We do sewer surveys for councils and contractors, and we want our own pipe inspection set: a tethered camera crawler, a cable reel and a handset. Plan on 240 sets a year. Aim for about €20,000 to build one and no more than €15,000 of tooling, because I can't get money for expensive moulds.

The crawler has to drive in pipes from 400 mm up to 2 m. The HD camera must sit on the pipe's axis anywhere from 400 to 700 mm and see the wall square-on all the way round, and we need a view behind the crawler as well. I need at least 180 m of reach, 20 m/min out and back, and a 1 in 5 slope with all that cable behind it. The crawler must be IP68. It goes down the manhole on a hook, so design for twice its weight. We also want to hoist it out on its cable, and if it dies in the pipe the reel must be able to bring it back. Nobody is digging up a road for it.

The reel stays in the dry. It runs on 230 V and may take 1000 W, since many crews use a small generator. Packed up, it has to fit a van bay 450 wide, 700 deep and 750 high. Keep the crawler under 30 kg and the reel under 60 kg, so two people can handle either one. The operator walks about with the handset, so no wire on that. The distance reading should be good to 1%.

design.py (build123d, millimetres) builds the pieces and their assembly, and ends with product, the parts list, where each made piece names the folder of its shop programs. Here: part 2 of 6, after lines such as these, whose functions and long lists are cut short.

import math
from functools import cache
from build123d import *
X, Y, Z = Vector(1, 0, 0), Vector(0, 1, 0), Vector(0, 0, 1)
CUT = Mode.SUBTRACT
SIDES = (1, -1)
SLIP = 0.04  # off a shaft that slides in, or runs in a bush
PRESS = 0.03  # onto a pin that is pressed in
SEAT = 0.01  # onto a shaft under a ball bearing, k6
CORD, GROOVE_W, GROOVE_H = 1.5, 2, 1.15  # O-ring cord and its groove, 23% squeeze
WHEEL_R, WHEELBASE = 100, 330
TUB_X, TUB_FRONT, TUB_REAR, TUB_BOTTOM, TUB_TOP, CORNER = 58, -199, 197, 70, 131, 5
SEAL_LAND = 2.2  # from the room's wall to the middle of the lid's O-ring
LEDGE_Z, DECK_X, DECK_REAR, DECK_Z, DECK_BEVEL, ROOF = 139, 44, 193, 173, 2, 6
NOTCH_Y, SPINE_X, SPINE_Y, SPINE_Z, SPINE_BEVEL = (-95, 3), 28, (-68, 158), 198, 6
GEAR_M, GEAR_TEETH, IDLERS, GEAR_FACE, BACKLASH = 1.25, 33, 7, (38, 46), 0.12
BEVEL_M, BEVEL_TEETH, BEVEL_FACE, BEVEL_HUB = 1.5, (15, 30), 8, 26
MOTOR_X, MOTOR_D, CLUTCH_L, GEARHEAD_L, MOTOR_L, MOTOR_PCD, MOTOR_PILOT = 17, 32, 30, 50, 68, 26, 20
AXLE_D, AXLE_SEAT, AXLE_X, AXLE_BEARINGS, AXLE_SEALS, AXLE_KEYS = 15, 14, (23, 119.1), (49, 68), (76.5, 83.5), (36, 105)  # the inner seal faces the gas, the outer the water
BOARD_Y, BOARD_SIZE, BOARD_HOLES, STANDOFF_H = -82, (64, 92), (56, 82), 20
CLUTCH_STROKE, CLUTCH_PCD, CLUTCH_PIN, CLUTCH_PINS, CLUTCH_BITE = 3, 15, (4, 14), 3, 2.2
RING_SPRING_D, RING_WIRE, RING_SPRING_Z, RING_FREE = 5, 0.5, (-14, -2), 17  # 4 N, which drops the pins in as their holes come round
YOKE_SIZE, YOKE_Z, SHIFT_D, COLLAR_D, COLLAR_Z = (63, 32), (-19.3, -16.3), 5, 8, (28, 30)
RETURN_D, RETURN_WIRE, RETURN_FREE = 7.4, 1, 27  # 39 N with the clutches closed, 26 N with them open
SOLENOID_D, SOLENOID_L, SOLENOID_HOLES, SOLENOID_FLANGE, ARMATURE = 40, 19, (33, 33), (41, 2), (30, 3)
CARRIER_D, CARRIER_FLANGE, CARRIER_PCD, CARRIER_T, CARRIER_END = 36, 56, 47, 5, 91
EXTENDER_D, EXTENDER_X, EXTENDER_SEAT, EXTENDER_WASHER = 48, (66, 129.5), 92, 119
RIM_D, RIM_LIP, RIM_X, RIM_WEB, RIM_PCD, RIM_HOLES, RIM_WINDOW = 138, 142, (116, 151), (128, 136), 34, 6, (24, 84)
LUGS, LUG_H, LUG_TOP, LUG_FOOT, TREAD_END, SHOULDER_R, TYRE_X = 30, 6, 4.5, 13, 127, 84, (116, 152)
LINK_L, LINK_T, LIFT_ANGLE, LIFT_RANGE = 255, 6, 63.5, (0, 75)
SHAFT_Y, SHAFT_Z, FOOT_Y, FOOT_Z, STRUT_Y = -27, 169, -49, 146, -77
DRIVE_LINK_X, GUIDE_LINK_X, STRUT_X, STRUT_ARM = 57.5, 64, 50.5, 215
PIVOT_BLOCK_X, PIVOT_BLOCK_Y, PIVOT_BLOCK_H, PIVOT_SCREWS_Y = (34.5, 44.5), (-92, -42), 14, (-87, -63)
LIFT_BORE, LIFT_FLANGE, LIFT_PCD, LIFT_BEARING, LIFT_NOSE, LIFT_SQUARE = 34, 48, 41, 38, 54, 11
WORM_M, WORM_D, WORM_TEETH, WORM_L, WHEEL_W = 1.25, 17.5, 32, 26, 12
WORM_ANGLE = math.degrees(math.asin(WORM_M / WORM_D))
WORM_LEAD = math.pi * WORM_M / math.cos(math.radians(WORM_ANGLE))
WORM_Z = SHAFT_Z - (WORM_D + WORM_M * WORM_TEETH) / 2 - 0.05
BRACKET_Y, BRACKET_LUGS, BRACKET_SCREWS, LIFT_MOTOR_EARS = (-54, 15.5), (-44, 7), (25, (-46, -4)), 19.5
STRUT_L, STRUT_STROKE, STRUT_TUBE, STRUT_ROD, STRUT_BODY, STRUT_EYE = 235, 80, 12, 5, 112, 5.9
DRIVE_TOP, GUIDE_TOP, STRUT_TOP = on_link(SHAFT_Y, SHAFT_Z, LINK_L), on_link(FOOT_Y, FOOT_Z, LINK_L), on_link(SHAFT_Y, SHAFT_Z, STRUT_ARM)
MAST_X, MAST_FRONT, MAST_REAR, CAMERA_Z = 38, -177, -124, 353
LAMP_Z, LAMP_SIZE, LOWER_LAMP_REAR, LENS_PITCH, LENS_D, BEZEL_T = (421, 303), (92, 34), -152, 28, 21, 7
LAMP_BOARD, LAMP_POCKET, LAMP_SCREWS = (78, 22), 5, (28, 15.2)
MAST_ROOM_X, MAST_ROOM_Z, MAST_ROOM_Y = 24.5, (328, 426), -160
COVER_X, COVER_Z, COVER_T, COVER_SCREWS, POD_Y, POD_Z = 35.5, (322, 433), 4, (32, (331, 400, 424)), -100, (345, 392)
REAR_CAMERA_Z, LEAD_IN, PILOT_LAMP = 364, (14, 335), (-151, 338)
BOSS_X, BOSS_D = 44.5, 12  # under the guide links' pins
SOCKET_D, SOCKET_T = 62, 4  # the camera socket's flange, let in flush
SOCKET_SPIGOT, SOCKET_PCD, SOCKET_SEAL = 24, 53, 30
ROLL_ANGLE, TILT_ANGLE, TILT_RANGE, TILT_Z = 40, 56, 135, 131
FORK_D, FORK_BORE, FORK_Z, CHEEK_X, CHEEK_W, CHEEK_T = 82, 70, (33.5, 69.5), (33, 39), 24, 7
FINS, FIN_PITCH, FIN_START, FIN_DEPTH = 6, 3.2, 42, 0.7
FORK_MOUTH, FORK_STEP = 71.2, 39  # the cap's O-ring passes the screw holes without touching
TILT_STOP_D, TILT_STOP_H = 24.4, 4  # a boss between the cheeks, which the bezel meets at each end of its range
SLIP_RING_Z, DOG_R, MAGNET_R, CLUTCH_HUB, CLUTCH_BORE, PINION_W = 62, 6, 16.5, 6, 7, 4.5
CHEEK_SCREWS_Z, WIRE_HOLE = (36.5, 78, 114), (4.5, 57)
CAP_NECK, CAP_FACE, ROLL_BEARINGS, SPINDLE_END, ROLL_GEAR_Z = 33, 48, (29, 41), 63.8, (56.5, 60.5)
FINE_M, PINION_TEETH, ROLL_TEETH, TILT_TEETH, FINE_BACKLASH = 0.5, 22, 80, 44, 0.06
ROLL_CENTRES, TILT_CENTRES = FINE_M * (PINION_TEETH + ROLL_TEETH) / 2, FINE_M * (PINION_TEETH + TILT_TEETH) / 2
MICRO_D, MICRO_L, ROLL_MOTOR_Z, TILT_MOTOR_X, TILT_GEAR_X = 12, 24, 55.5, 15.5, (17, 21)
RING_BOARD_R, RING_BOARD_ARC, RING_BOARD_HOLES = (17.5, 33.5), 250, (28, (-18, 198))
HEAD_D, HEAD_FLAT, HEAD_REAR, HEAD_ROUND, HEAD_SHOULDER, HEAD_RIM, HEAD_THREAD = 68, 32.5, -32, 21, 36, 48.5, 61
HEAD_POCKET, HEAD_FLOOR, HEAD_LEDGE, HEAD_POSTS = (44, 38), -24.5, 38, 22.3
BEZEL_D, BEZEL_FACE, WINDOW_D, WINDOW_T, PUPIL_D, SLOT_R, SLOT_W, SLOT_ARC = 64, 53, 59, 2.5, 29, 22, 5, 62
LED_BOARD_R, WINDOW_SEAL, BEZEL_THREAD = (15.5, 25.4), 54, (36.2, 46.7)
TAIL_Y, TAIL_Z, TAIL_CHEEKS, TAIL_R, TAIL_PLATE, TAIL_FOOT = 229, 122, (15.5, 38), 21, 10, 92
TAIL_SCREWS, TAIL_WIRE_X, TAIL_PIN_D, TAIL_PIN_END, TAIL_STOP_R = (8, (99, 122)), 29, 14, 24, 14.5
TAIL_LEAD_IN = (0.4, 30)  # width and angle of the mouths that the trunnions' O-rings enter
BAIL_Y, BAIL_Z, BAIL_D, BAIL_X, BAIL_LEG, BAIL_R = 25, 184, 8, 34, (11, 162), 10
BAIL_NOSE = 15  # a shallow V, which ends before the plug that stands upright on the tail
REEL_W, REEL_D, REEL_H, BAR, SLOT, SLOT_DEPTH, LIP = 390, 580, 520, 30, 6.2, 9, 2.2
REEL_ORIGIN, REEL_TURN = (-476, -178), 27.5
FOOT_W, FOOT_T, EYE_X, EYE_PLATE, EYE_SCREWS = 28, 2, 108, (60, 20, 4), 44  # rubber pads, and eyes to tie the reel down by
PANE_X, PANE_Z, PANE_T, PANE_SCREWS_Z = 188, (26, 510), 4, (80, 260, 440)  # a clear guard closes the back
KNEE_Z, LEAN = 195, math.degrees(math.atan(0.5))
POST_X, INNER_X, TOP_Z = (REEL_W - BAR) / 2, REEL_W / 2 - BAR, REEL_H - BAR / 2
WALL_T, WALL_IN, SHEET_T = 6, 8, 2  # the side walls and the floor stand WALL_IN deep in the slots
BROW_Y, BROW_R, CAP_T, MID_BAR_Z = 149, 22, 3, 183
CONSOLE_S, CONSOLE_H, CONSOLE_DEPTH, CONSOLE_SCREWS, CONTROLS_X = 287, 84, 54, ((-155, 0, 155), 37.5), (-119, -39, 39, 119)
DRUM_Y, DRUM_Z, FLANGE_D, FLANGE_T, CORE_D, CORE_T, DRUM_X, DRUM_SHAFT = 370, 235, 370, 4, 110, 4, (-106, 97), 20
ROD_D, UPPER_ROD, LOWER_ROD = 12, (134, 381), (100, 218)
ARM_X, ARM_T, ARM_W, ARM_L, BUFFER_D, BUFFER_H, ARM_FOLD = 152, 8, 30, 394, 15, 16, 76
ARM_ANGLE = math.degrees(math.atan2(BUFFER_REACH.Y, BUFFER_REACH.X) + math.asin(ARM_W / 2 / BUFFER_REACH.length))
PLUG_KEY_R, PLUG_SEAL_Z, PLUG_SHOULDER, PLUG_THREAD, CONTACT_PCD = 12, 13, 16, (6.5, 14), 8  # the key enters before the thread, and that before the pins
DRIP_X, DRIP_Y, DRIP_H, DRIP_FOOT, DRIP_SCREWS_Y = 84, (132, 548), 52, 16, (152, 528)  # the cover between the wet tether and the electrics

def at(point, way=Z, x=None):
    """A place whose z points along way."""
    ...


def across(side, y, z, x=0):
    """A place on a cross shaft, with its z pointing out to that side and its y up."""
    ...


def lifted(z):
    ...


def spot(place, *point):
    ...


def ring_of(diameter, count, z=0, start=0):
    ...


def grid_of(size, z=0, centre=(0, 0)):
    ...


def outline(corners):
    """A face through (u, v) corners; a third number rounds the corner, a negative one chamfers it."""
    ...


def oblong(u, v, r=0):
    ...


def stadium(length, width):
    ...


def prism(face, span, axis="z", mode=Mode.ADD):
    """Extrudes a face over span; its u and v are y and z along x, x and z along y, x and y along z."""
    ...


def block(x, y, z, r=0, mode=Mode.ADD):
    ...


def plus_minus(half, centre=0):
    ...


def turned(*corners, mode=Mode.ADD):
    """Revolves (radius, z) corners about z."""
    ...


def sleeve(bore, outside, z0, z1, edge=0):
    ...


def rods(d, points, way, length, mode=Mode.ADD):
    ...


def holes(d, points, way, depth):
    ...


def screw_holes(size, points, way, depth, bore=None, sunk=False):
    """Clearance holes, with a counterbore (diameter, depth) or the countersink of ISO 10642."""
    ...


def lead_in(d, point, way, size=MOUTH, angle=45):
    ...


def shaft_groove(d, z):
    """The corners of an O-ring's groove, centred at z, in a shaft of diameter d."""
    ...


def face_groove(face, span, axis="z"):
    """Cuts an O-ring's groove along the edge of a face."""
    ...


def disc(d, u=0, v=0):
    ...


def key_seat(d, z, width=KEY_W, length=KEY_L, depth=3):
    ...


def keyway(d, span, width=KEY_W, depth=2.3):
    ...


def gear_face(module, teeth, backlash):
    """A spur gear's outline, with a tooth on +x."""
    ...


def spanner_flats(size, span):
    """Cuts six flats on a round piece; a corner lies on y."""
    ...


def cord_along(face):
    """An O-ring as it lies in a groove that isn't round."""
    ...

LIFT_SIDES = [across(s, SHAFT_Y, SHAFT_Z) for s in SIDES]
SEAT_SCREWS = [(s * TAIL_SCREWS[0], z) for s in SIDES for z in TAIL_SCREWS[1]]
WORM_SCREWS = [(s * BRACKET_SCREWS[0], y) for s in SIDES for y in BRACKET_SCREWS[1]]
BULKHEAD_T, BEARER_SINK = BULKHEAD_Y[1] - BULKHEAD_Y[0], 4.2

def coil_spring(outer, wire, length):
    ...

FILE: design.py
@cache
def make_ring_spring():
    return coil_spring(RING_SPRING_D, RING_WIRE, RING_SPRING_Z[1] - RING_SPRING_Z[0])


@cache
def make_return_spring():
    return coil_spring(RETURN_D, RETURN_WIRE, COLLAR_Z[0] - BULKHEAD_T)


@cache
def make_solenoid():
    side, thick = SOLENOID_FLANGE
    with BuildPart() as solenoid:
        block(plus_minus(side / 2), plus_minus(side / 2), (0, thick), 4)
        sleeve(0, SOLENOID_D, thick - 1, SOLENOID_L, 0.5)
        holes(4.05, [(0, 0, 0)], Z, SOLENOID_L)
        holes(5, [(0, 0, 0)], Z, 0.6)  # the pin's collar stops here
        screw_holes(3, grid_of(SOLENOID_HOLES), Z, thick)
    return solenoid.part


@cache
def make_solenoid_plunger():
    with BuildPart() as plunger:
        sleeve(0, 4, -CLUTCH_STROKE, SOLENOID_L + 1)
        sleeve(0, 4.8, -CLUTCH_STROKE, 0.6 - CLUTCH_STROKE)
        sleeve(0, ARMATURE[0], SOLENOID_L, SOLENOID_L + ARMATURE[1], 0.4)
    return plunger.part


@cache
def make_drive_gearhead():
    with BuildPart() as gearhead:
        turned((0, -GEARHEAD_L), (MOTOR_D / 2, -GEARHEAD_L, -0.4), (MOTOR_D / 2, 0, -0.4), (9.98, 0), (9.98, 2.9), (4.05, 2.9), (4.05, -10), (0, -10))
        holes(3, ring_of(MOTOR_PCD, 4, 0, 45), -Z, 7)
    return gearhead.part


@cache
def make_drive_motor():
    with BuildPart() as motor:
        sleeve(0, MOTOR_D - 0.4, -GEARHEAD_L - MOTOR_L + 3, -GEARHEAD_L, 0.5)
        block((-7, 7), (2, 9), (-GEARHEAD_L - MOTOR_L, -GEARHEAD_L - MOTOR_L + 3))  # socket for phases and Hall sensors
    return motor.part


@cache
def make_motor_shaft(d, inside, out, flat=0, start=2.9):
    with BuildPart() as shaft:
        sleeve(0, d, -inside, out, 0.05 * d)
        if flat:
            block((-d, d), (d / 2 - flat, d), (start, out), mode=CUT)
    return shaft.part


@cache
def make_module(size, hole_places, screw):
    """A potted electronic unit on its base plate, with holes through it and a socket on top."""
    with BuildPart() as module:
        block(plus_minus(size[0] / 2), plus_minus(size[1] / 2), (0, size[2] - 3), 2)
        block(plus_minus(size[0] / 4), plus_minus(4), (size[2] - 3, size[2]))
        screw_holes(screw, hole_places, Z, size[2])
    return module.part


def bare_board(face, thickness, hole_d, hole_places):
    with BuildPart() as board:
        prism(face, (0, thickness))
        holes(hole_d, hole_places, Z, thickness)
    return board.part


@cache
def make_crawler_board():
    return bare_board(oblong(plus_minus(BOARD_SIZE[0] / 2), plus_minus(BOARD_SIZE[1] / 2), 2), 1.6, 3.2, grid_of(BOARD_HOLES))


# ==== wheels ====


@cache
def make_stub_axle():
    seat, land, (x0, x1), inner = (AXLE_SEAT - 0.02) / 2, (AXLE_D + SEAT) / 2, AXLE_X, AXLE_BEARINGS[0] + 7
    with BuildPart() as axle:
        turned(
            (0, x0), (seat, x0, -0.6), (seat, BEVEL_HUB - 1.1), (6.7, BEVEL_HUB - 1.1), (6.7, BEVEL_HUB), (seat, BEVEL_HUB),
            (seat, GEAR_FACE[1]), (land, GEAR_FACE[1], -0.15), (land, inner), (9, inner), (9, AXLE_BEARINGS[1]), (land, AXLE_BEARINGS[1]),
            (land, EXTENDER_SEAT, -0.15), (seat, EXTENDER_SEAT), (seat, x1, -0.6), (0, x1),
        )
        for z in AXLE_KEYS:
            key_seat(AXLE_SEAT, z)
        holes(6, [(0, 0, x1)], -Z, 16)
    return axle.part


@cache
def make_axle_carrier():
    spigot, r, start, step = CARRIER_D - SLIP, CARRIER_D / 2, AXLE_BEARINGS[0] + 0.2, AXLE_BEARINGS[1] + 7.1
    with BuildPart() as carrier:
        turned(
            (14, start, -0.4), (spigot / 2, start, -0.6), *shaft_groove(spigot, TUB_X - 5), (spigot / 2, TUB_X), (CARRIER_FLANGE / 2, TUB_X),
            (CARRIER_FLANGE / 2, TUB_X + CARRIER_T, -0.8), (r, TUB_X + CARRIER_T), (r, CARRIER_END, -0.6), (13, CARRIER_END, -0.5),
            (13, AXLE_SEALS[0]), (11.5, AXLE_SEALS[0]), (11.5, step), (14, step),
        )
        screw_holes(3, ring_of(CARRIER_PCD, 4, TUB_X, 45), Z, CARRIER_T)
    return carrier.part


@cache
def make_extender():
    (x0, x1), r = EXTENDER_X, (EXTENDER_D - SLIP) / 2
    with BuildPart() as extender:
        turned((19, x0, -0.5), (r, x0, -0.8), (r, x1, -0.5), (10, x1, -0.4), (10, EXTENDER_WASHER), (7, EXTENDER_WASHER), (7, EXTENDER_SEAT, -0.15), (19, EXTENDER_SEAT))
        keyway(AXLE_SEAT, (EXTENDER_SEAT, EXTENDER_WASHER))
        holes(5, ring_of(RIM_PCD, RIM_HOLES, x1, 30), -Z, 13)
        holes(4.2, [(-r, 0, x0 + 6)], X, 2 * r)  # drains
    return extender.part


@cache
def make_rim():
    (x0, x1), (w0, w1) = RIM_X, RIM_WEB
    with BuildPart() as rim:
        turned(
            (65, x0), (RIM_D / 2, x0, -0.8), (RIM_D / 2, x1 - 2), (RIM_LIP / 2, x1 - 2), (RIM_LIP / 2, x1, -0.6), (67, x1), (61, w1, 4), (6, w1), (6, EXTENDER_X[1]),
            (EXTENDER_D / 2, EXTENDER_X[1]), (EXTENDER_D / 2, w0, -0.4), (62, w0, 4),
        )
        holes(RIM_WINDOW[0], ring_of(RIM_WINDOW[1], RIM_HOLES, w0), Z, w1 - w0)
        screw_holes(5, ring_of(RIM_PCD, RIM_HOLES, w1, 30), -Z, w1 - w0, (10.2, 3))
    return rim.part


@cache
def make_tyre():
    (x0, x1), bore, lip = TYRE_X, RIM_D / 2 + 0.05, RIM_LIP / 2 + 0.1
    ridge = [(WHEEL_R, LUG_H + 1, x0), (WHEEL_R, LUG_H + 1, TREAD_END), (SHOULDER_R, 11, x1 - 2), (SHOULDER_R - 5, 5.5, x1)]
    lug = lambda r, h, z: Wire.make_polygon([(r - h, -LUG_FOOT / 2, z), (r, -LUG_TOP / 2, z), (r, LUG_TOP / 2, z), (r - h, LUG_FOOT / 2, z)])
    with BuildPart() as tyre:
        turned((bore, x0), (WHEEL_R - LUG_H, x0), (WHEEL_R - LUG_H, TREAD_END), (SHOULDER_R - LUG_H, x1 - 2), (lip, x1 - 1.5), (lip, RIM_X[1] - 2), (bore, RIM_X[1] - 2))
        with PolarLocations(0, LUGS, 90):
            add(Solid.make_loft([lug(*section) for section in ridge], ruled=True))
    return tyre.part


# ==== lift ====

WORM = at((0, SHAFT_Y, WORM_Z), Y, Z)
LIFT_SHAFT = LIFT_SIDES[0] * Rot(0, 0, 180 - LIFT_ANGLE)  # its x runs along the links
LIFT_MOTOR = at((0, BRACKET_Y[1], WORM_Z), -Y, X)
HUB_Z, HUB_D, SPRING_H, NUT_H, WORM_SCREW_Z = (-13, 16), 26, 2.5, 7, 30
BRACKET_TOP, WORM_ROOF = WORM_Z + 14.3, SPINE_Z - 5  # the lift's two stops


@cache
def make_lift_shaft():
    land, end = (15 + SEAT) / 2, DRIVE_LINK_X + LINK_T - 0.2
    half = [(8.49, LIFT_BEARING), (land, LIFT_BEARING), (land, end, -0.6), (0, end)]
    with BuildPart() as shaft:
        turned(*half, *[(c[0], -c[1], *c[2:]) for c in half[::-1]])
        flats = Face(disc(20).outer_wire(), [oblong(plus_minus(LIFT_SQUARE / 2 - SLIP), plus_minus(LIFT_SQUARE / 2 - SLIP)).outer_wire()])
        for s in SIDES:
            prism(flats, sorted((s * DRIVE_LINK_X, s * end)), mode=CUT)
            holes(5, [(0, 0, s * end)], -Z * s, 13)
        key_seat(17, 0)
    return shaft.part


@cache
def make_lift_carrier():
    spigot, face, step = LIFT_BORE - SLIP, SPINE_X + 4, LIFT_BEARING + 7.1
    with BuildPart() as carrier:
        turned(
            (14, 21, -0.4), (spigot / 2, 21, -0.6), *shaft_groove(spigot, SPINE_X - 3.5), (spigot / 2, SPINE_X), (LIFT_FLANGE / 2, SPINE_X), (LIFT_FLANGE / 2, face, -0.6),
            (17, face), (17, LIFT_NOSE, -1), (13, LIFT_NOSE, -0.4), (13, LIFT_NOSE - 7.5), (11.5, LIFT_NOSE - 7.5), (11.5, step), (14, step),
        )
        screw_holes(3, ring_of(LIFT_PCD, 4, SPINE_X, 45), Z, 4)
    return carrier.part


@cache
def make_slip_hub(lug=True):
    """The lug on its flange lands flat on the worm bracket with the links level, and on the lid's roof with them raised."""
    r, span, low, high = (HUB_D - SLIP) / 2, (HUB_Z[0], -WHEEL_W / 2), SHAFT_Z - BRACKET_TOP, math.radians(LIFT_RANGE[1])
    raised = lambda y: (WORM_ROOF - SHAFT_Z + y * math.cos(high)) / math.sin(high)
    with BuildPart() as hub:
        turned((8.5, span[0], -0.4), (32, span[0]), (32, span[1]), (r, span[1]), (r, 7), (12.3, 7), (12.3, 8.5), (r, 8.5), (r, HUB_Z[1], -0.6), (8.5, HUB_Z[1], -0.4))
        if lug:
            flange = outline([(raised(low), low, 2), (-17.5, low, 12), (-17.5, -17.5, 15), (7, -17.5, 15), (raised(2), 2, 2)])
            prism(Face(disc(70).outer_wire(), [flange.outer_wire()]), span, mode=CUT)
        keyway(17, HUB_Z)
        holes(4, [(-17.5, 0, -9.5)], X, 9.5)
    return hub.part


@cache
def make_slip_nut():
    with BuildPart() as nut:
        sleeve(HUB_D, 35, 0, NUT_H, 0.5)
        holes(2.2, ring_of(31, 2, NUT_H), -Z, 3)  # for a pin spanner
        holes(3, [(0, 17.5, NUT_H / 2)], -Y, 5)  # for the screw that locks the setting
    return nut.part


@cache
def make_disc_spring():
    """As fitted: the nut has pressed it 0.3 flatter."""
    with BuildPart() as spring:
        turned((17.5, 0), (17.5, 2), (13.1, SPRING_H), (13.1, SPRING_H - 2))
    return spring.part


@cache
def make_worm_wheel(teeth=True):
    twist = math.degrees(WHEEL_W * math.tan(math.radians(WORM_ANGLE)) / (WORM_M * WORM_TEETH / 2))
    with BuildPart() as wheel:
        if teeth:
            face = gear_face(WORM_M, WORM_TEETH, BACKLASH).moved(Location((0, 0, -WHEEL_W / 2), (0, 0, -twist / 2)))
            add(Solid.extrude_linear_with_rotation(face, (0, 0, 0), (0, 0, WHEEL_W), twist))
        else:
            sleeve(0, WORM_M * (WORM_TEETH + 2), -WHEEL_W / 2, WHEEL_W / 2)
        turned((0, -WHEEL_W / 2), (13.4, -WHEEL_W / 2), (HUB_D / 2, 0.4 - WHEEL_W / 2), (HUB_D / 2, WHEEL_W / 2), (0, WHEEL_W / 2), mode=CUT)
    return wheel.part


def worm_groove_width(r):
    return WORM_LEAD / 2 + BACKLASH + 2 * (r - WORM_D / 2) * math.tan(math.radians(20))


WORM_TIP, WORM_ROOT = WORM_D / 2 + WORM_M, WORM_D / 2 - 1.2 * WORM_M


@cache
def make_worm(thread=True):
    front, rear = (y - SHAFT_Y for y in BRACKET_LUGS)
    with BuildPart() as worm:
        turned(
            (0, front - 6), (5 + SEAT / 2, front - 6, -0.5), (5 + SEAT / 2, front), (6.5, front), (6.5, -WORM_L / 2), (WORM_TIP, -WORM_L / 2, -1), (WORM_TIP, WORM_L / 2, -1),
            (7, WORM_L / 2), (7, rear), (6 + SEAT / 2, rear), (6 + SEAT / 2, rear + 6, -0.5), (0, rear + 6),
        )
        if thread:
            flanks = [(r, s * worm_groove_width(r) / 2) for r, s in ((WORM_ROOT, -1), (WORM_TIP + 0.3, -1), (WORM_TIP + 0.3, 1), (WORM_ROOT, 1))]
            groove = Solid.sweep(Plane.XZ * outline(flanks), Wire([Edge.make_helix(WORM_LEAD, WORM_LEAD, WORM_D / 2)]), is_frenet=True)
            for k in range(-4, 4):
                add(groove.moved(lifted(k * WORM_LEAD)), mode=CUT)
        holes(6.02, [(0, 0, rear + 6)], -Z, 15)
        holes(4, [(0, 0, WORM_SCREW_Z)], X, 7)
    return worm.part


@cache
def make_worm_bracket():
    top, (front, rear) = BRACKET_TOP, BRACKET_LUGS
    with BuildPart() as bracket:
        block(plus_minus(30), BRACKET_Y, (TUB_TOP - 6, TUB_TOP), 4)
        block(plus_minus(16), (BRACKET_Y[0], front), (TUB_TOP, top))
        block(plus_minus(24), (rear, BRACKET_Y[1]), (TUB_TOP, top))
        block(plus_minus(13), BRACKET_LUGS, (TUB_TOP - 6, TUB_TOP), 4.2, CUT)
        holes(24, [(0, rear, WORM_Z)], Y, BRACKET_Y[1] - rear)
        holes(22, [(0, front, WORM_Z)], -Y, 6.1)
        holes(18, [(0, front, WORM_Z)], -Y, front - BRACKET_Y[0])
        holes(3, [(s * LIFT_MOTOR_EARS, rear, WORM_Z) for s in SIDES], Y, BRACKET_Y[1] - rear)
        screw_holes(4, [(*p, TUB_TOP) for p in WORM_SCREWS], -Z, 6)
    return bracket.part


@cache
def make_lift_motor():
    with BuildPart() as motor:
        turned((0, -95), (14, -95, -1), (14, -42), (13.6, -42), (13.6, -41), (14, -41), (14, 0), (11.98, 0), (11.98, 2.5, -0.3), (9.5, 2.5), (9.5, 1.5), (3.05, 1.5), (3.05, -8), (0, -8))
        for s in SIDES:
            block(sorted((s * 10, s * (LIFT_MOTOR_EARS + 4.5))), plus_minus(6), (-4, 0), 2)
        screw_holes(3, [(s * LIFT_MOTOR_EARS, 0, 0) for s in SIDES], -Z, 4)
    return motor.part


@cache
def make_drive_link():
    with BuildPart() as link:
        prism(stadium(LINK_L + 17, 17).moved(Pos(LINK_L / 2, 0)), (0, LINK_T))
        prism(disc(28), (0, LINK_T))
        block(plus_minus(LIFT_SQUARE / 2), plus_minus(LIFT_SQUARE / 2), (0, LINK_T), mode=CUT)
        holes(10, [(LINK_L, 0, 0)], Z, LINK_T)
        holes(5, [(STRUT_ARM, 0, 0)], Z, LINK_T)
    return link.part


@cache
def make_guide_link():
    with BuildPart() as link:
        prism(stadium(LINK_L + 16, 16).moved(Pos(LINK_L / 2, 0)), (0, LINK_T))
        holes(10, [(0, 0, 0), (LINK_L, 0, 0)], Z, LINK_T)
    return link.part


@cache
def make_link_pin():
    """M6 into its support, a body with flats for a spanner, a journal, and a groove for DIN 6799 6."""
    length = DRIVE_LINK_X - MAST_X
    journal, clip = 4 - SLIP / 2, length + LINK_T + 0.15
    with BuildPart() as pin:
        turned(
            (0, -8), (3, -8, -0.7), (3, -2), (2.3, -2), (2.3, 0), (6, 0), (6, length - 0.15, -0.4), (journal, length - 0.15), (journal, clip),
            (3, clip), (3, clip + 0.8), (journal, clip + 0.8), (journal, clip + 2.3, -0.4), (0, clip + 2.3),
        )
        for s in SIDES:
            block(sorted((5 * s, 7 * s)), (-6, 6), plus_minus(4.5, length / 2), mode=CUT)
    return pin.part


@cache
def make_pivot_block():
    half = (PIVOT_BLOCK_X[1] - PIVOT_BLOCK_X[0]) / 2
    with BuildPart() as pivot:
        block(plus_minus(half), PIVOT_BLOCK_Y, (0, PIVOT_BLOCK_H), -1)
        holes(6, [(-half, FOOT_Y, FOOT_Z - LEDGE_Z)], X, 2 * half)
        holes(5, [(-half, STRUT_Y, FOOT_Z - LEDGE_Z)], X, 2 * half)
        screw_holes(4, [(0, y, 0) for y in PIVOT_SCREWS_Y], Z, PIVOT_BLOCK_H)
    return pivot.part


def strut_eye():
    sleeve(0, 12, -STRUT_EYE / 2, STRUT_EYE / 2)
    block((0, 13), plus_minus(4), plus_minus(STRUT_EYE / 2))
    holes(6.1, [(0, 0, -STRUT_EYE)], Z, 2 * STRUT_EYE)


@cache
def make_gas_spring_tube():
    with BuildPart() as tube:
        strut_eye()
        rods(STRUT_TUBE, [(13, 0, 0)], X, STRUT_BODY)
        holes(STRUT_ROD + 0.1, [(13 + STRUT_BODY, 0, 0)], -X, STRUT_BODY - 5)
    return tube.part


@cache
def make_gas_spring_rod():
    with BuildPart() as rod:
        strut_eye()
        rods(STRUT_ROD, [(13, 0, 0)], X, STRUT_L - STRUT_STROKE - 31)
    return rod.part


# ==== lamp carrier ====

LAMPS = [at((0, MAST_FRONT, z), -Y, X) for z in LAMP_Z]
CAMERA_BASE = at((0, MAST_FRONT, CAMERA_Z), -Y, X)
COVER_HOLES = [(s * COVER_SCREWS[0], z) for s in SIDES for z in COVER_SCREWS[1]]
LENSES = [(k * LENS_PITCH, 0) for k in (-1, 0, 1)]
LAMP_WIRE_X, LAMP_WIRE_Y = LENS_PITCH / 2, -156.5
PIN_SEATS = [(DRIVE_TOP, MAST_X), (GUIDE_TOP, BOSS_X)]
SOCKET_SCREWS, SOCKET_DOWEL = ring_of(SOCKET_PCD, 4, 0, 45), (0, -SOCKET_PCD / 2)


def lamp_seal_line():
    return stadium(LAMP_BOARD[0] + 5.5, LAMP_BOARD[1] + 5.5)


def cover_seal_line():
    return oblong(plus_minus(MAST_ROOM_X + SEAL_LAND), (MAST_ROOM_Z[0] - SEAL_LAND, MAST_ROOM_Z[1] + SEAL_LAND), 6.5 + SEAL_LAND)


@cache
def make_lamp_carrier():
    with BuildSketch() as plan:
        with Locations(*[(0, z) for z in LAMP_Z]):
            SlotOverall(*LAMP_SIZE)
        with Locations((0, sum(LAMP_Z) / 2)):
            Rectangle(2 * MAST_X, LAMP_Z[0] - LAMP_Z[1])
        fillet([v for v in plan.vertices() if abs(abs(v.X) - MAST_X) < 0.01], 3.2)
    bevel = (LAMP_Z[1] + 24, LAMP_Z[0] - 24)
    with BuildPart() as carrier:
        prism(plan.face(), (MAST_FRONT, MAST_REAR), "y")
        block(plus_minus(LAMP_SIZE[0]), (LOWER_LAMP_REAR, MAST_REAR), (0, LAMP_Z[1] + LAMP_SIZE[1] / 2 + 1), mode=CUT)
        for s in SIDES:  # stopped chamfers on the front edges
            edge = s * (MAST_X + 0.4)
            prism(outline([(edge - 3.4, MAST_FRONT), (edge + 3.4, MAST_FRONT), (edge, MAST_FRONT + 3.4)]), bevel, mode=CUT)
            with Locations(*[at((edge, MAST_FRONT, z), Y, Z) for z in bevel]):
                Cone(3.4, 0, 3.4, align=(Align.CENTER, Align.CENTER, Align.MIN), mode=CUT)
            rods(BOSS_D, [(s * MAST_X, *GUIDE_TOP)], X * s, BOSS_X - MAST_X)
            holes(6, [(s * x, *p) for p, x in PIN_SEATS], -X * s, 10.8)
        prism(oblong(plus_minus(MAST_ROOM_X), MAST_ROOM_Z, 6.5), (MAST_ROOM_Y, MAST_REAR), "y", CUT)
        face_groove(cover_seal_line(), (MAST_REAR - GROOVE_H, MAST_REAR), "y")
        holes(3, [(x, MAST_REAR, z) for x, z in COVER_HOLES], -Y, 8.5)
        for z, lamp in zip(LAMP_Z, LAMPS):
            prism(stadium(LAMP_BOARD[0] + 1, LAMP_BOARD[1] + 1).moved(Pos(0, z)), (MAST_FRONT, MAST_FRONT + LAMP_POCKET), "y", CUT)
            face_groove(lamp_seal_line().moved(Pos(0, z)), (MAST_FRONT, MAST_FRONT + GROOVE_H), "y")
            holes(2.5, [spot(lamp, *p) for p in grid_of(LAMP_SCREWS)], Y, LAMP_POCKET + 8.5)
            holes(4.2, [spot(lamp, LAMP_WIRE_X, 0, 0)], Y, LAMP_WIRE_Y - MAST_FRONT + 2.5)
        foot = (LAMP_WIRE_X, LAMP_WIRE_Y, LAMP_Z[1] - LAMP_SIZE[1] / 2)
        holes(4.5, [foot], Z, MAST_ROOM_Z[0] - foot[2] + 1)
        holes(6, [foot], Z, 9)
        holes(SOCKET_D + 0.3, [spot(CAMERA_BASE)], Y, SOCKET_T)
        holes(SOCKET_SPIGOT, [spot(CAMERA_BASE)], Y, MAST_ROOM_Y - MAST_FRONT)
        face_groove(disc(SOCKET_SEAL + CORD, 0, CAMERA_Z), (MAST_FRONT + SOCKET_T, MAST_FRONT + SOCKET_T + GROOVE_H), "y")
        holes(3, [spot(CAMERA_BASE, *p) for p in SOCKET_SCREWS], Y, SOCKET_T + 8.5)
        holes(2.98, [spot(CAMERA_BASE, *SOCKET_DOWEL, 0)], Y, SOCKET_T + 6)
        holes(8, [(MAST_X, *PILOT_LAMP)], -X, MAST_X - MAST_ROOM_X + 1)
    return carrier.part


@cache
def make_lamp_seal():
    return cord_along(lamp_seal_line())


@cache
def make_cover_seal():
    return cord_along(cover_seal_line())


@cache
def make_carrier_cover():
    back = MAST_REAR + COVER_T
    with BuildPart() as cover:
        prism(oblong(plus_minus(COVER_X), COVER_Z, 6), (MAST_REAR, back), "y")
        prism(outline([(MAST_REAR, POD_Z[0]), (POD_Y, POD_Z[0]), (POD_Y, POD_Z[1] - 14), (back, POD_Z[1], 8.5), (back, POD_Z[1] + 5), (MAST_REAR, POD_Z[1] + 5)]), plus_minus(COVER_X), "x")
        holes(20, [(0, POD_Y, REAR_CAMERA_Z)], -Y, 20)
        holes(12, [(0, POD_Y, REAR_CAMERA_Z)], -Y, POD_Y - MAST_REAR)
        holes(10, [(LEAD_IN[0], back, LEAD_IN[1])], -Y, COVER_T)
        screw_holes(3, [(x, back, z) for x, z in COVER_HOLES], -Y, COVER_T)
    return cover.part


@cache
def make_terminal_block(ways, pitch):
    with BuildPart() as terminals:
        block(plus_minus(17), plus_minus(7), (0, 10), 1)
        holes(1.6, [((k - (ways - 1) / 2) * pitch, s * 3.5, 10) for k in range(ways) for s in SIDES], -Z, 1)
    return terminals.part


@cache
def make_rear_camera():
    with BuildPart() as camera:
        turned((0, -19.8), (9.98, -19.8, -0.5), (9.98, 0), (11.5, 0), (11.5, 3, -0.6), (5, 3), (5, 2), (0, 2))
        holes(2.5, ring_of(16, 6, 3), -Z, 0.6)  # its own LEDs
    return camera.part


@cache
def make_pressure_lamp():
    with BuildPart() as lamp:
        turned((0, -9), (4, -9), (4, 0), (6.5, 0), (6.5, 6, -1), (4, 6), (4, 8, -1.5), (0, 8))
    return lamp.part


@cache
def make_lamp_bezel():
    with BuildPart() as bezel:
        prism(stadium(*LAMP_SIZE), (0, BEZEL_T))
        chamfer(bezel.edges().group_by(Axis.Z)[-1], 1.5)
        prism(stadium(LAMP_SIZE[0] - 7, LAMP_SIZE[1] - 7), (BEZEL_T - 1.5, BEZEL_T), mode=CUT)
        holes(LENS_D, [(*p, 0) for p in LENSES], Z, BEZEL_T)
        holes(LENS_D + 2, [(*p, 0) for p in LENSES], Z, 2)
        screw_holes(2.5, grid_of(LAMP_SCREWS, BEZEL_T - 1.5), -Z, BEZEL_T, (4.8, 2.5))
    return bezel.part


@cache
def make_lamp_lens():
    with BuildPart() as lens:
        turned((0, 0), (LENS_D / 2 + 0.95, 0), (LENS_D / 2 + 0.95, 2, -0.3), (LENS_D / 2 - 0.05, 2), (LENS_D / 2 - 0.05, 5), (0, 5))
        with Locations(lifted(3)), PolarLocations(5.2, 3, 90):
            Cone(1.6, 4.2, 2, align=(Align.CENTER, Align.CENTER, Align.MIN), mode=CUT)
    return lens.part


@cache
def make_lamp_board():
    with BuildPart() as board:
        prism(stadium(*LAMP_BOARD), (0, 1.6))
        holes(2.7, grid_of(LAMP_SCREWS), Z, 1.6)
        holes(3.2, [(LAMP_WIRE_X, 0, 0)], Z, 1.6)
    return board.part


# ==== camera ====

FORK = CAMERA_BASE * Rot(0, 0, -ROLL_ANGLE)
TILT_AXIS = FORK * lifted(TILT_Z)
HEAD = TILT_AXIS * Rot(-TILT_ANGLE, 0, 0)
ROLL_SCREW_ANGLE, ROLL_SCREW_Z, MOTOR_SCREW_Z, CAP_VALVE_Z, KEY_PIN_R = -90, 53, 45, 27, 15.3
CAP_VALVE, MOTOR_LEADS_X = (0, CAP_NECK - 0.6, CAP_VALVE_Z), 9  # the valve seals on a spot face
BOARD_POSTS = [(RING_BOARD_HOLES[0] * math.cos(math.radians(a)), RING_BOARD_HOLES[0] * math.sin(math.radians(a))) for a in RING_BOARD_HOLES[1]]
SADDLE_SCREWS, SADDLE_X, SADDLE_TOP = [(4, s * 10.5) for s in SIDES], (-4, 12), -7.3


@cache
def make_camera_socket():
    """A dowel sets the angle of its key hole, and with four screws takes the locking ring's torque."""
    spigot, r = (SOCKET_SPIGOT - SLIP) / 2, SOCKET_D / 2
    with BuildPart() as socket:
        turned(
            (8, -12), (spigot, -12, -0.6), (spigot, -SOCKET_T), (r, -SOCKET_T, -0.4), (r, 0, -0.4), (22, 0), (22, 3, -0.5), (18.2, 3), (18.2, 5), (19, 5), (19, 14, -0.7),
            (12.5, 14, -0.6), (12.5, 4), (8, 4),
        )
        holes(2.1, [(0, KEY_PIN_R, 14)], -Z, 4)
        screw_holes(3, SOCKET_SCREWS, -Z, SOCKET_T, sunk=True)
        holes(3.1, [(*SOCKET_DOWEL, 0)], -Z, SOCKET_T)
    return socket.part


@cache
def make_locking_ring():
    with BuildPart() as ring:
        turned((19, 4.5), (22.5, 4.5, -0.6), (22.5, 21, -1.5), (14.5, 21), (14.5, 18), (19.2, 18), (19.2, 14.5), (19, 14.5))
        spanner_flats(41, (11, 21))  # an open spanner reaches them between carrier and fork
    return ring.part


@cache
def make_camera_spindle():
    tail, land, clip = 25 - SLIP, (25 + SEAT) / 2, ROLL_GEAR_Z[1]
    with BuildPart() as spindle:
        turned(
            (8, 4.1), (tail / 2, 4.1, -0.6), *shaft_groove(tail, 9), (tail / 2, 14), (17.5, 14), (17.5, 18), (14, 18), (14, ROLL_BEARINGS[0], -0.4), (land, ROLL_BEARINGS[0]),
            (land, CAP_FACE), (tail / 2, CAP_FACE + 0.5), (tail / 2, clip), (11.95, clip), (11.95, clip + 1.3), (tail / 2, clip + 1.3), (tail / 2, SPINDLE_END, -0.3),
            (6.25, SPINDLE_END), (6.25, 16), (8, 16),
        )
        holes(1.98, [(0, KEY_PIN_R, 14)], Z, 4)
        prism(oblong((12, 14), (-8, 8)).moved(Rot(0, 0, ROLL_SCREW_ANGLE)), plus_minus(3, ROLL_SCREW_Z), mode=CUT)
    return spindle.part


@cache
def make_fork_cap():
    plug, flange, collar, step = FORK_BORE - 3 * SLIP, FORK_Z[0], FORK_MOUTH / 2 - 0.1, FORK_STEP - 0.2
    pocket = (ROLL_MOTOR_Z - MICRO_L - 0.6, CAP_FACE)
    with BuildPart() as cap:
        turned(
            (19, 22.5, -0.4), (CAP_NECK, 22.5, -1), (CAP_NECK, flange - 2), (39, flange - 2, -0.8), (39, flange), (collar, flange), (collar, step), (plug / 2, step),
            *shaft_groove(plug, 41), (plug / 2, CAP_FACE, -0.8),
            (18.5, CAP_FACE, -0.3), (18.5, ROLL_BEARINGS[1]), (17, ROLL_BEARINGS[1]), (17, ROLL_BEARINGS[0] + 7), (18.5, ROLL_BEARINGS[0] + 7), (18.5, 28), (19, 28),
        )
        prism(disc(MICRO_D + 0.02, 0, -ROLL_CENTRES), pocket, mode=CUT)
        prism(stadium(MOTOR_LEADS_X + 5, 5).moved(Pos(MOTOR_LEADS_X / 2, -ROLL_CENTRES)), pocket, mode=CUT)  # for the leads from the motor's tail
        holes(3, [(0, -FORK_BORE / 2, MOTOR_SCREW_Z)], Y, 5)
        for s in SIDES:
            holes(3, [(s * collar, 0, CHEEK_SCREWS_Z[0])], -X * s, 8.5)
        holes(2, [(*p, CAP_FACE) for p in BOARD_POSTS], -Z, 6)
        holes(8.6, [CAP_VALVE], Y, 1)
        holes(5, [CAP_VALVE], -Y, 10.4)
        holes(2.2, [(0, 23.5, CAP_FACE)], -Z, CAP_FACE - CAP_VALVE_Z)  # gas way
    return cap.part

def fine_gear(teeth, span, cut):
    prism(gear_face(FINE_M, teeth, FINE_BACKLASH) if cut else disc(FINE_M * (teeth + 2)), span)


@cache
def make_roll_gear(teeth=True):
    with BuildPart() as gear:
        fine_gear(ROLL_TEETH, ROLL_GEAR_Z, teeth)
        turned((0, CAP_FACE), (14.2, CAP_FACE), (14.2, CAP_FACE + 1), (16.5, CAP_FACE + 1), (16.5, ROLL_GEAR_Z[0]), (0, ROLL_GEAR_Z[0]))
        turned((0, CAP_FACE), (13, CAP_FACE), (12.5, CAP_FACE + 0.5), (12.5, ROLL_GEAR_Z[1]), (0, ROLL_GEAR_Z[1]), mode=CUT)
        holes(3, [(0, 0, ROLL_SCREW_Z)], X.rotate(Axis.Z, ROLL_SCREW_ANGLE), 17)
        holes(3.1, [(0, MAGNET_R, ROLL_GEAR_Z[1])], -Z, 3)  # for the magnet that marks upright
    return gear.part


@cache
def make_tilt_gear(teeth=True):
    with BuildPart() as gear:
        fine_gear(TILT_TEETH, TILT_GEAR_X, teeth)
        prism(outline([(-4, -4), (4, -4), (4, 4), (-4, 4)]) & disc(8) & oblong((-3.3, 5), (-5, 5)) if teeth else disc(6.4), TILT_GEAR_X, mode=CUT)
        lead_in(6.4, (0, 0, TILT_GEAR_X[1]), -Z)
    return gear.part


@cache
def make_camera_pinion(teeth=True):
    with BuildPart() as pinion:
        fine_gear(PINION_TEETH, (0, PINION_W), teeth)
        holes(CLUTCH_BORE, [(0, 0, 0)], Z, PINION_W)
    return pinion.part


@cache
def make_pinion_hub(bored=True):
    """A tolerance ring between it and the pinion slips when the head is knocked."""
    with BuildPart() as hub:
        sleeve(0, CLUTCH_HUB, 0, PINION_W, 0.2)
        if bored:
            prism(disc(3.02) & oblong((-2, 2), (-2, 1.01)), (0, PINION_W), mode=CUT)  # for a 3 mm D shaft
    return hub.part


@cache
def make_micro_motor():
    with BuildPart() as motor:
        turned((0, -MICRO_L), (MICRO_D / 2, -MICRO_L, -0.4), (MICRO_D / 2, 0, -0.3), (1.55, 0), (1.55, -5), (0, -5))
    return motor.part


@cache
def make_camera_slip_ring():
    with BuildPart() as stator:
        turned((0, -20), (6.23, -20, -0.4), (6.23, 0), (2.55, 0), (2.55, -18), (0, -18))
    return stator.part


@cache
def make_slip_ring_rotor():
    """Its drive peg stands loose in the fork's floor, so the fork comes off freely and puts no run-out on it."""
    arm = (SPINDLE_END + 0.7, SPINDLE_END + 2.7)
    with BuildPart() as rotor:
        sleeve(0, 4.95, SLIP_RING_Z - 17.9, arm[0])
        prism(stadium(DOG_R + 4.95, 4.95).moved(Pos(-DOG_R / 2, 0)), arm)
        rods(3, [(-DOG_R, 0, arm[1])], Z, 3)
    return rotor.part


@cache
def make_camera_board():
    (r0, r1), half = RING_BOARD_R, math.radians(RING_BOARD_ARC / 2)
    point = lambda r, a: (r * math.sin(a), r * math.cos(a))
    with BuildSketch() as plan:
        with BuildLine():
            for r in (r0, r1):
                ThreePointArc(point(r, -half), (0, r), point(r, half))
            for s in SIDES:
                Line(point(r0, s * half), point(r1, s * half))
        make_face()
    return bare_board(plan.face(), 1, 2.2, [(*p, 0) for p in BOARD_POSTS])


@cache
def make_fork(cheeks=True):
    (z0, z1), r = FORK_Z, FORK_D / 2
    fins = [c for k in range(FINS) for z in [FIN_START + k * FIN_PITCH] for c in ((r, z), (r - FIN_DEPTH, z), (r - FIN_DEPTH, z + 1.5), (r, z + 1.5))]
    tip = TILT_Z + CHEEK_W / 2
    with BuildPart() as fork:
        turned(
            (FORK_MOUTH / 2, z0, -0.6), (r, z0, -0.8), *fins, (r, z1 if cheeks else tip), (0, z1 if cheeks else tip), (0, z1 - 2.5), (FORK_BORE / 2, z1 - 2.5),
            (FORK_BORE / 2, FORK_STEP + 1), (FORK_MOUTH / 2, FORK_STEP),
        )
        if not cheeks:
            return fork.part
        rods(TILT_STOP_D, [(0, 0, z1)], Z, TILT_STOP_H)
        holes(3.2, [(-DOG_R, 0, z1 - 2.5)], Z, 3.5)
        for s in SIDES:
            prism(outline([(-CHEEK_W / 2, z1), (CHEEK_W / 2, z1), (CHEEK_W / 2, TILT_Z), (-CHEEK_W / 2, TILT_Z)]), sorted(s * x for x in CHEEK_X), "x")
            prism(disc(CHEEK_W, 0, TILT_Z), sorted(s * x for x in CHEEK_X), "x")
            block(sorted((s * CHEEK_X[1], s * (r + 1))), plus_minus(r), (z0, tip), mode=CUT)
            face = s * CHEEK_X[1]
            holes(10, [(face, 0, TILT_Z)], -X * s, CHEEK_X[1] - CHEEK_X[0])
            holes(13.2, [(face, 0, TILT_Z)], -X * s, 1.5)
            holes(3, [(face, 0, z) for z in CHEEK_SCREWS_Z[1:]], -X * s, CHEEK_X[1] - CHEEK_X[0])
            screw_holes(3, [(face, 0, CHEEK_SCREWS_Z[0])], -X * s, 5)
        holes(4.2, [(-CHEEK_X[1], WIRE_HOLE[0], WIRE_HOLE[1])], X, 6)
    return fork.part


def cheek_seal_line():
    start, end = WIRE_HOLE[1] - 11, TILT_Z + 9
    return stadium(end - start, 17).moved(Location((0, (start + end) / 2), 90))


@cache
def make_cheek_cover():
    """x across the cheek, y along the camera, z outward."""
    half = CHEEK_W / 2
    with BuildPart() as cover:
        prism(outline([(-half, FORK_Z[0], 3), (half, FORK_Z[0], 3), (half, TILT_Z), (-half, TILT_Z)]), (0, CHEEK_T))
        prism(disc(CHEEK_W, 0, TILT_Z), (0, CHEEK_T))
        chamfer(cover.edges().group_by(Axis.Z)[-1], 2.5)
        face_groove(cheek_seal_line(), (0, GROOVE_H))
        prism(stadium(TILT_Z - WIRE_HOLE[1] + 4.4, 4.4).moved(Location((-WIRE_HOLE[0], (TILT_Z + WIRE_HOLE[1]) / 2), 90)), (0, 4.5), mode=CUT)
        prism(disc(10, 0, TILT_Z), (0, 4.5), mode=CUT)
        screw_holes(3, [(0, y, CHEEK_T) for y in CHEEK_SCREWS_Z], -Z, CHEEK_T, sunk=True)
    return cover.part


@cache
def make_cheek_seal():
    return cord_along(cheek_seal_line())


@cache
def make_trunnion():
    seat, face = 5 + PRESS / 2, CHEEK_X[1] - 1.5
    with BuildPart() as trunnion:
        turned((2.25, TILT_GEAR_X[0]), (3.99, TILT_GEAR_X[0], -0.4), (3.99, CHEEK_X[0]), (seat, CHEEK_X[0], -0.4), (seat, face), (6.5, face), (6.5, CHEEK_X[1]), (2.25, CHEEK_X[1]))
        holes(6, [(0, 0, CHEEK_X[1])], -Z, 5.5)  # M6, for a puller
        block((-5, -3.27), (-4, 4), (TILT_GEAR_X[0], TILT_GEAR_X[1] + 0.1), mode=CUT)
    return trunnion.part


@cache
def make_camera_head(groove=True):
    r, neck = HEAD_D / 2, HEAD_THREAD / 2
    with BuildPart() as head:
        turned(
            (0, HEAD_REAR), (r, HEAD_REAR, HEAD_ROUND), (r, HEAD_SHOULDER, -2), (neck - 0.8, HEAD_SHOULDER), (neck - 0.8, HEAD_SHOULDER + 2), (neck, HEAD_SHOULDER + 2), (neck, HEAD_RIM, -0.5),
            (25.8, HEAD_RIM), (25.8, HEAD_LEDGE), (0, HEAD_LEDGE),
        )
        if groove:
            face_groove(disc(WINDOW_SEAL + CORD), (HEAD_RIM - GROOVE_H, HEAD_RIM))
        block(plus_minus(HEAD_POCKET[0] / 2), plus_minus(HEAD_POCKET[1] / 2), (HEAD_FLOOR, HEAD_LEDGE), 8.5, CUT)
        for s in SIDES:
            block(sorted((s * HEAD_FLAT, s * (r + 1))), plus_minus(r), (HEAD_REAR, HEAD_SHOULDER), mode=CUT)
            holes(16, [(s * HEAD_FLAT, 0, 0)], -X * s, 9.2)
            holes(13, [(s * HEAD_FLAT, 0, 0)], -X * s, HEAD_FLAT - HEAD_POCKET[0] / 2)
        holes(2, [(0, s * HEAD_POSTS, HEAD_LEDGE) for s in SIDES], -Z, 5.5)
        holes(2.5, [(*p, HEAD_FLOOR) for p in SADDLE_SCREWS], -Z, 5.5)
    return head.part


@cache
def make_motor_saddle():
    with BuildPart() as saddle:
        block(SADDLE_X, plus_minus(14), (HEAD_FLOOR, SADDLE_TOP), -1)
        holes(MICRO_D + 0.02, [(SADDLE_X[0], 0, -TILT_CENTRES)], X, SADDLE_X[1] - SADDLE_X[0])
        holes(3, [(4, 0, SADDLE_TOP)], -Z, 5)
        screw_holes(2.5, [(*p, SADDLE_TOP) for p in SADDLE_SCREWS], -Z, SADDLE_TOP - HEAD_FLOOR, (4.8, 5.2))
    return saddle.part


@cache
def make_zoom_module():
    with BuildPart() as module:
        block(plus_minus(15), plus_minus(15), (-5, HEAD_LEDGE + 2), 2)
        block(plus_minus(4), plus_minus(HEAD_POSTS + 2.6), (HEAD_LEDGE, HEAD_LEDGE + 2), 2)
        turned((0, HEAD_LEDGE), (14.6, HEAD_LEDGE), (14.6, HEAD_RIM - 0.3), (11, HEAD_RIM - 0.3), (9, HEAD_RIM - 3), (0, HEAD_RIM - 2))
        screw_holes(2, [(0, s * HEAD_POSTS, HEAD_LEDGE) for s in SIDES], Z, 2)
    return module.part


@cache
def make_led_ring_board():
    face = Face(disc(2 * LED_BOARD_R[1]).outer_wire(), [disc(2 * LED_BOARD_R[0]).outer_wire()])
    return bare_board(face, 1, 2.2, [(0, s * HEAD_POSTS, 0) for s in SIDES])


@cache
def make_camera_bezel():
    r, bore, inside, seat, (start, end) = BEZEL_D / 2, HEAD_THREAD / 2, HEAD_RIM + WINDOW_T, WINDOW_D / 2 + 0.1, BEZEL_THREAD
    with BuildSketch() as slots:
        for k in range(4):
            SlotArc(Edge.make_circle(SLOT_R, start_angle=45 + 90 * k - SLOT_ARC / 2, end_angle=45 + 90 * k + SLOT_ARC / 2), SLOT_W)
    with BuildPart() as bezel:
        turned(
            (bore, start), (r, start), (r, BEZEL_FACE, -2), (PUPIL_D / 2, BEZEL_FACE, -1), (PUPIL_D / 2, inside), (seat, inside), (seat, end + 2),
            (bore + 0.2, end + 2), (bore + 0.2, end), (bore, end),
        )
        for slot in slots.faces():
            prism(slot, (inside, BEZEL_FACE), mode=CUT)
    return bezel.part


# ==== tail and bail ====

TAIL_SIDES = [across(s, TAIL_Y, TAIL_Z) for s in SIDES]
SWIVEL = at((0, TAIL_Y, TAIL_Z), Y, X)
BAIL = Pos(0, BAIL_Y, BAIL_Z)
STOP_START, TAIL_SPOT = -135, 4  # the stop pin's angle from the socket's axis, and the depth of its spot faces


@cache
def make_tail_seat():
    plate, (x0, x1), chin = TUB_REAR + TAIL_PLATE, TAIL_CHEEKS, Vector(0, -TAIL_R).rotate(Axis.Z, 25)
    with BuildSketch() as cheek:
        add(outline([(TUB_REAR, TAIL_FOOT), (plate, TAIL_FOOT), (TAIL_Y + chin.X, TAIL_Z + chin.Y), (TAIL_Y, TAIL_Z + TAIL_R), (TUB_REAR + 1.5, TAIL_Z + TAIL_R, 8), (TUB_REAR + 1.5, TUB_TOP), (TUB_REAR, TUB_TOP)]))
        add(disc(2 * TAIL_R, TAIL_Y, TAIL_Z))
    with BuildSketch() as stop:
        with Locations((TAIL_Y, TAIL_Z)):
            SlotArc(Edge.make_circle(TAIL_STOP_R, start_angle=STOP_START + 1, end_angle=STOP_START + 89), 6.6)
    with BuildPart() as seat:
        prism(cheek.face(), plus_minus(x1), "x")
        block(plus_minus(x0), (plate, TAIL_Y + 30), (0, 200), mode=CUT)
        for s in SIDES:
            holes(TAIL_PIN_D, [(s * x1, TAIL_Y, TAIL_Z)], -X * s, x1 - x0)
            holes(16, [(s * x1, TAIL_Y, TAIL_Z)], -X * s, x1 - TAIL_PIN_END)  # the trunnion's O-ring passes the wire hole without touching
            lead_in(TAIL_PIN_D, (s * TAIL_PIN_END, TAIL_Y, TAIL_Z), -X * s, *TAIL_LEAD_IN)
            holes(19.6, [(s * x1, TAIL_Y, TAIL_Z)], -X * s, GROOVE_H)  # for the cover's O-ring
        prism(stop.face(), plus_minus(x1), "x", CUT)
        holes(6.5, [(TAIL_WIRE_X - 1.5, TUB_REAR, TAIL_Z)], Y, TAIL_Y - TUB_REAR)
        face_groove(disc(11 + CORD, TAIL_WIRE_X, TAIL_Z), (TUB_REAR, TUB_REAR + GROOVE_H), "y")
        screw_holes(5, [(x, plate, z) for x, z in SEAT_SCREWS], -Y, TAIL_PLATE, (9, 5.2))
    return seat.part


@cache
def make_tail_swivel():
    half = TAIL_CHEEKS[0] - 0.2
    with BuildPart() as swivel:
        turned((0, -16), (18, -16, -5), (18, 20, -1), (13.8, 20), (13.8, 23), (15, 23), (15, 40, -1), (10, 40, -0.6), (10, 16), (5, 16), (5, -4), (0, -4))
        for s in SIDES:
            block(sorted((s * half, s * 19)), plus_minus(19), (-16, 20), mode=CUT)
            holes(TAIL_PIN_D - 1, [(s * half, 0, 0)], -X * s, 8)
        holes(7.5, [(-half, 0, 0)], X, 2 * half)
        turn = math.radians(STOP_START)
        pin = (-TAIL_STOP_R * math.sin(turn), TAIL_STOP_R * math.cos(turn))
        holes(5.98, [(-half, *pin)], X, 2 * half)
        for s in SIDES:  # spot faces, so that the drill starts square
            holes(8, [(s * half, *pin)], -X * s, TAIL_SPOT)
        holes(2.1, [(0, PLUG_KEY_R, 40)], -Z, 12)
    return swivel.part


@cache
def make_tail_insert():
    """The dead half of the connector has the pins."""
    with BuildPart() as insert:
        sleeve(0, 19.95, 16, 26, 0.4)
        rods(1.5, ring_of(CONTACT_PCD, 6, 26), Z, 7)
    return insert.part


@cache
def make_tail_trunnion():
    half, journal = TAIL_CHEEKS[0] - 0.2, TAIL_PIN_D - SLIP
    seat = (TAIL_PIN_D - 1 + PRESS) / 2
    with BuildPart() as trunnion:
        turned((3.75, half - 7), (seat, half - 7, -0.5), (seat, half), (journal / 2, half), *shaft_groove(journal, 20.5), (journal / 2, TAIL_PIN_END, -0.4), (3.75, TAIL_PIN_END, -0.6))
    return trunnion.part


@cache
def make_tail_cover():
    face = TAIL_CHEEKS[1]
    with BuildPart() as cover:
        turned((0, face - 7.5), (8, face - 7.5, -0.6), (8, face - 2), (6.9, face - 2), (6.9, face), (TAIL_R - 1, face), (TAIL_R - 1, face + 3.5, -1.5), (0, face + 3.5))
        holes(3.2, ring_of(24, 2, face + 3.5), -Z, 2)  # for a pin spanner
    return cover.part


def bail_bends():
    """Each bend, with the straight that follows it. The nose centres the lowering hook."""
    flank = (BAIL_X - BAIL_R) / math.cos(math.radians(BAIL_NOSE))
    return (90 - BAIL_NOSE, flank), (2 * BAIL_NOSE, flank), (90 - BAIL_NOSE, BAIL_LEG[1] - BAIL_LEG[0])


@cache
def make_bail():
    with BuildLine() as path:
        last = Line((BAIL_X, BAIL_LEG[0]), (BAIL_X, BAIL_LEG[1]))
        for bend, straight in bail_bends():
            arc = JernArc(last @ 1, last % 1, BAIL_R, bend)
            last = Line(arc @ 1, arc @ 1 + (arc % 1) * straight)
    with BuildPart() as bail:
        sweep(Plane((BAIL_X, BAIL_LEG[0], 0), z_dir=Y) * disc(BAIL_D), path.wire())
    return bail.part


@cache
def make_bail_eye():
    """Its heel stands on the deck and keeps the bail level."""
    end, heel = BAIL_LEG[0] + 11, DECK_Z - BAIL_Z
    with BuildPart() as eye:
        prism(outline([(-8, -7.5, 7.5), (end - 5, heel), (end, heel), (end, 8, -1.5), (-8, 8, 7.5)]), plus_minus(5.5), "x")
        holes(8.5, [(-6, 0, 0)], X, 12)  # wide, so that grit can't jam it
        holes(BAIL_D, [(0, end, 0)], -Y, 15)
    return eye.part


# ==== reel frame ====

REEL = Rot(0, 0, REEL_TURN) * Pos(*REEL_ORIGIN, FOOT_T)
SLOPE = Location((0, 0, KNEE_Z), (-LEAN, 0, 0))  # z up the leaning front, y into the reel
SLOPE_L = (REEL_H - BAR - KNEE_Z) / math.cos(math.radians(LEAN))
CONSOLE = SLOPE * at((0, 0, CONSOLE_S), -Y, X)  # x across, y up the panel, z out of it
DRUM = at((0, DRUM_Y, DRUM_Z), X, Y)
KNEE_CUT = math.tan(math.radians(LEAN / 2))
WALL_EDGE = BAR - WALL_IN
BORE_D, PANEL_Z = 5, (BAR + 0.5, MID_BAR_Z - BAR / 2 - 0.5)
ANGLE_SIZE, ANGLE_L, ANGLE_SCREWS_X = (25, 4), 320, 80
CONSOLE_TABS, TONGUE_L, TONGUE_SCREW = 20, 24, 15
ARM = Location((0, *LOWER_ROD), (-ARM_ANGLE, 0, 0)) * Rot(0, 0, 180)  # y runs out along the arms
ARM_STOP = spot(ARM * Rot(ARM_FOLD, 0, 0), 0, 110, ARM_W / 2 + 4.02)
SLIP_RING_SCREWS, BEARING_BOLTS, SUPPLY_HOLES, BRACKET_FEET = 34, 90, (50, 150), ((123, 145), 30)
DRUM_DRIVER_HOLES, CONTACTOR_HOLES, CHOPPER_HOLES = ((-45, 0, 0), (45, 0, 0)), ((0, -24, 0), (0, 24, 0)), ((0, -65, 0), (0, 65, 0))
GROMMET_AT, DRIP_SCREWS = (DRUM_Y, DRUM_Z - 70), [(s * (DRIP_X + DRIP_FOOT - 7), y) for s in SIDES for y in DRIP_SCREWS_Y]
EYE_HOLES, PANE_SCREWS = [s * EYE_X + k * EYE_SCREWS / 2 for s in SIDES for k in SIDES], [(s * POST_X, z) for s in SIDES for z in PANE_SCREWS_Z]


def unit_screws(centre, hole_places, z=0):
    return [(centre[0] + x, centre[1] + y, z) for x, y, _ in hole_places]
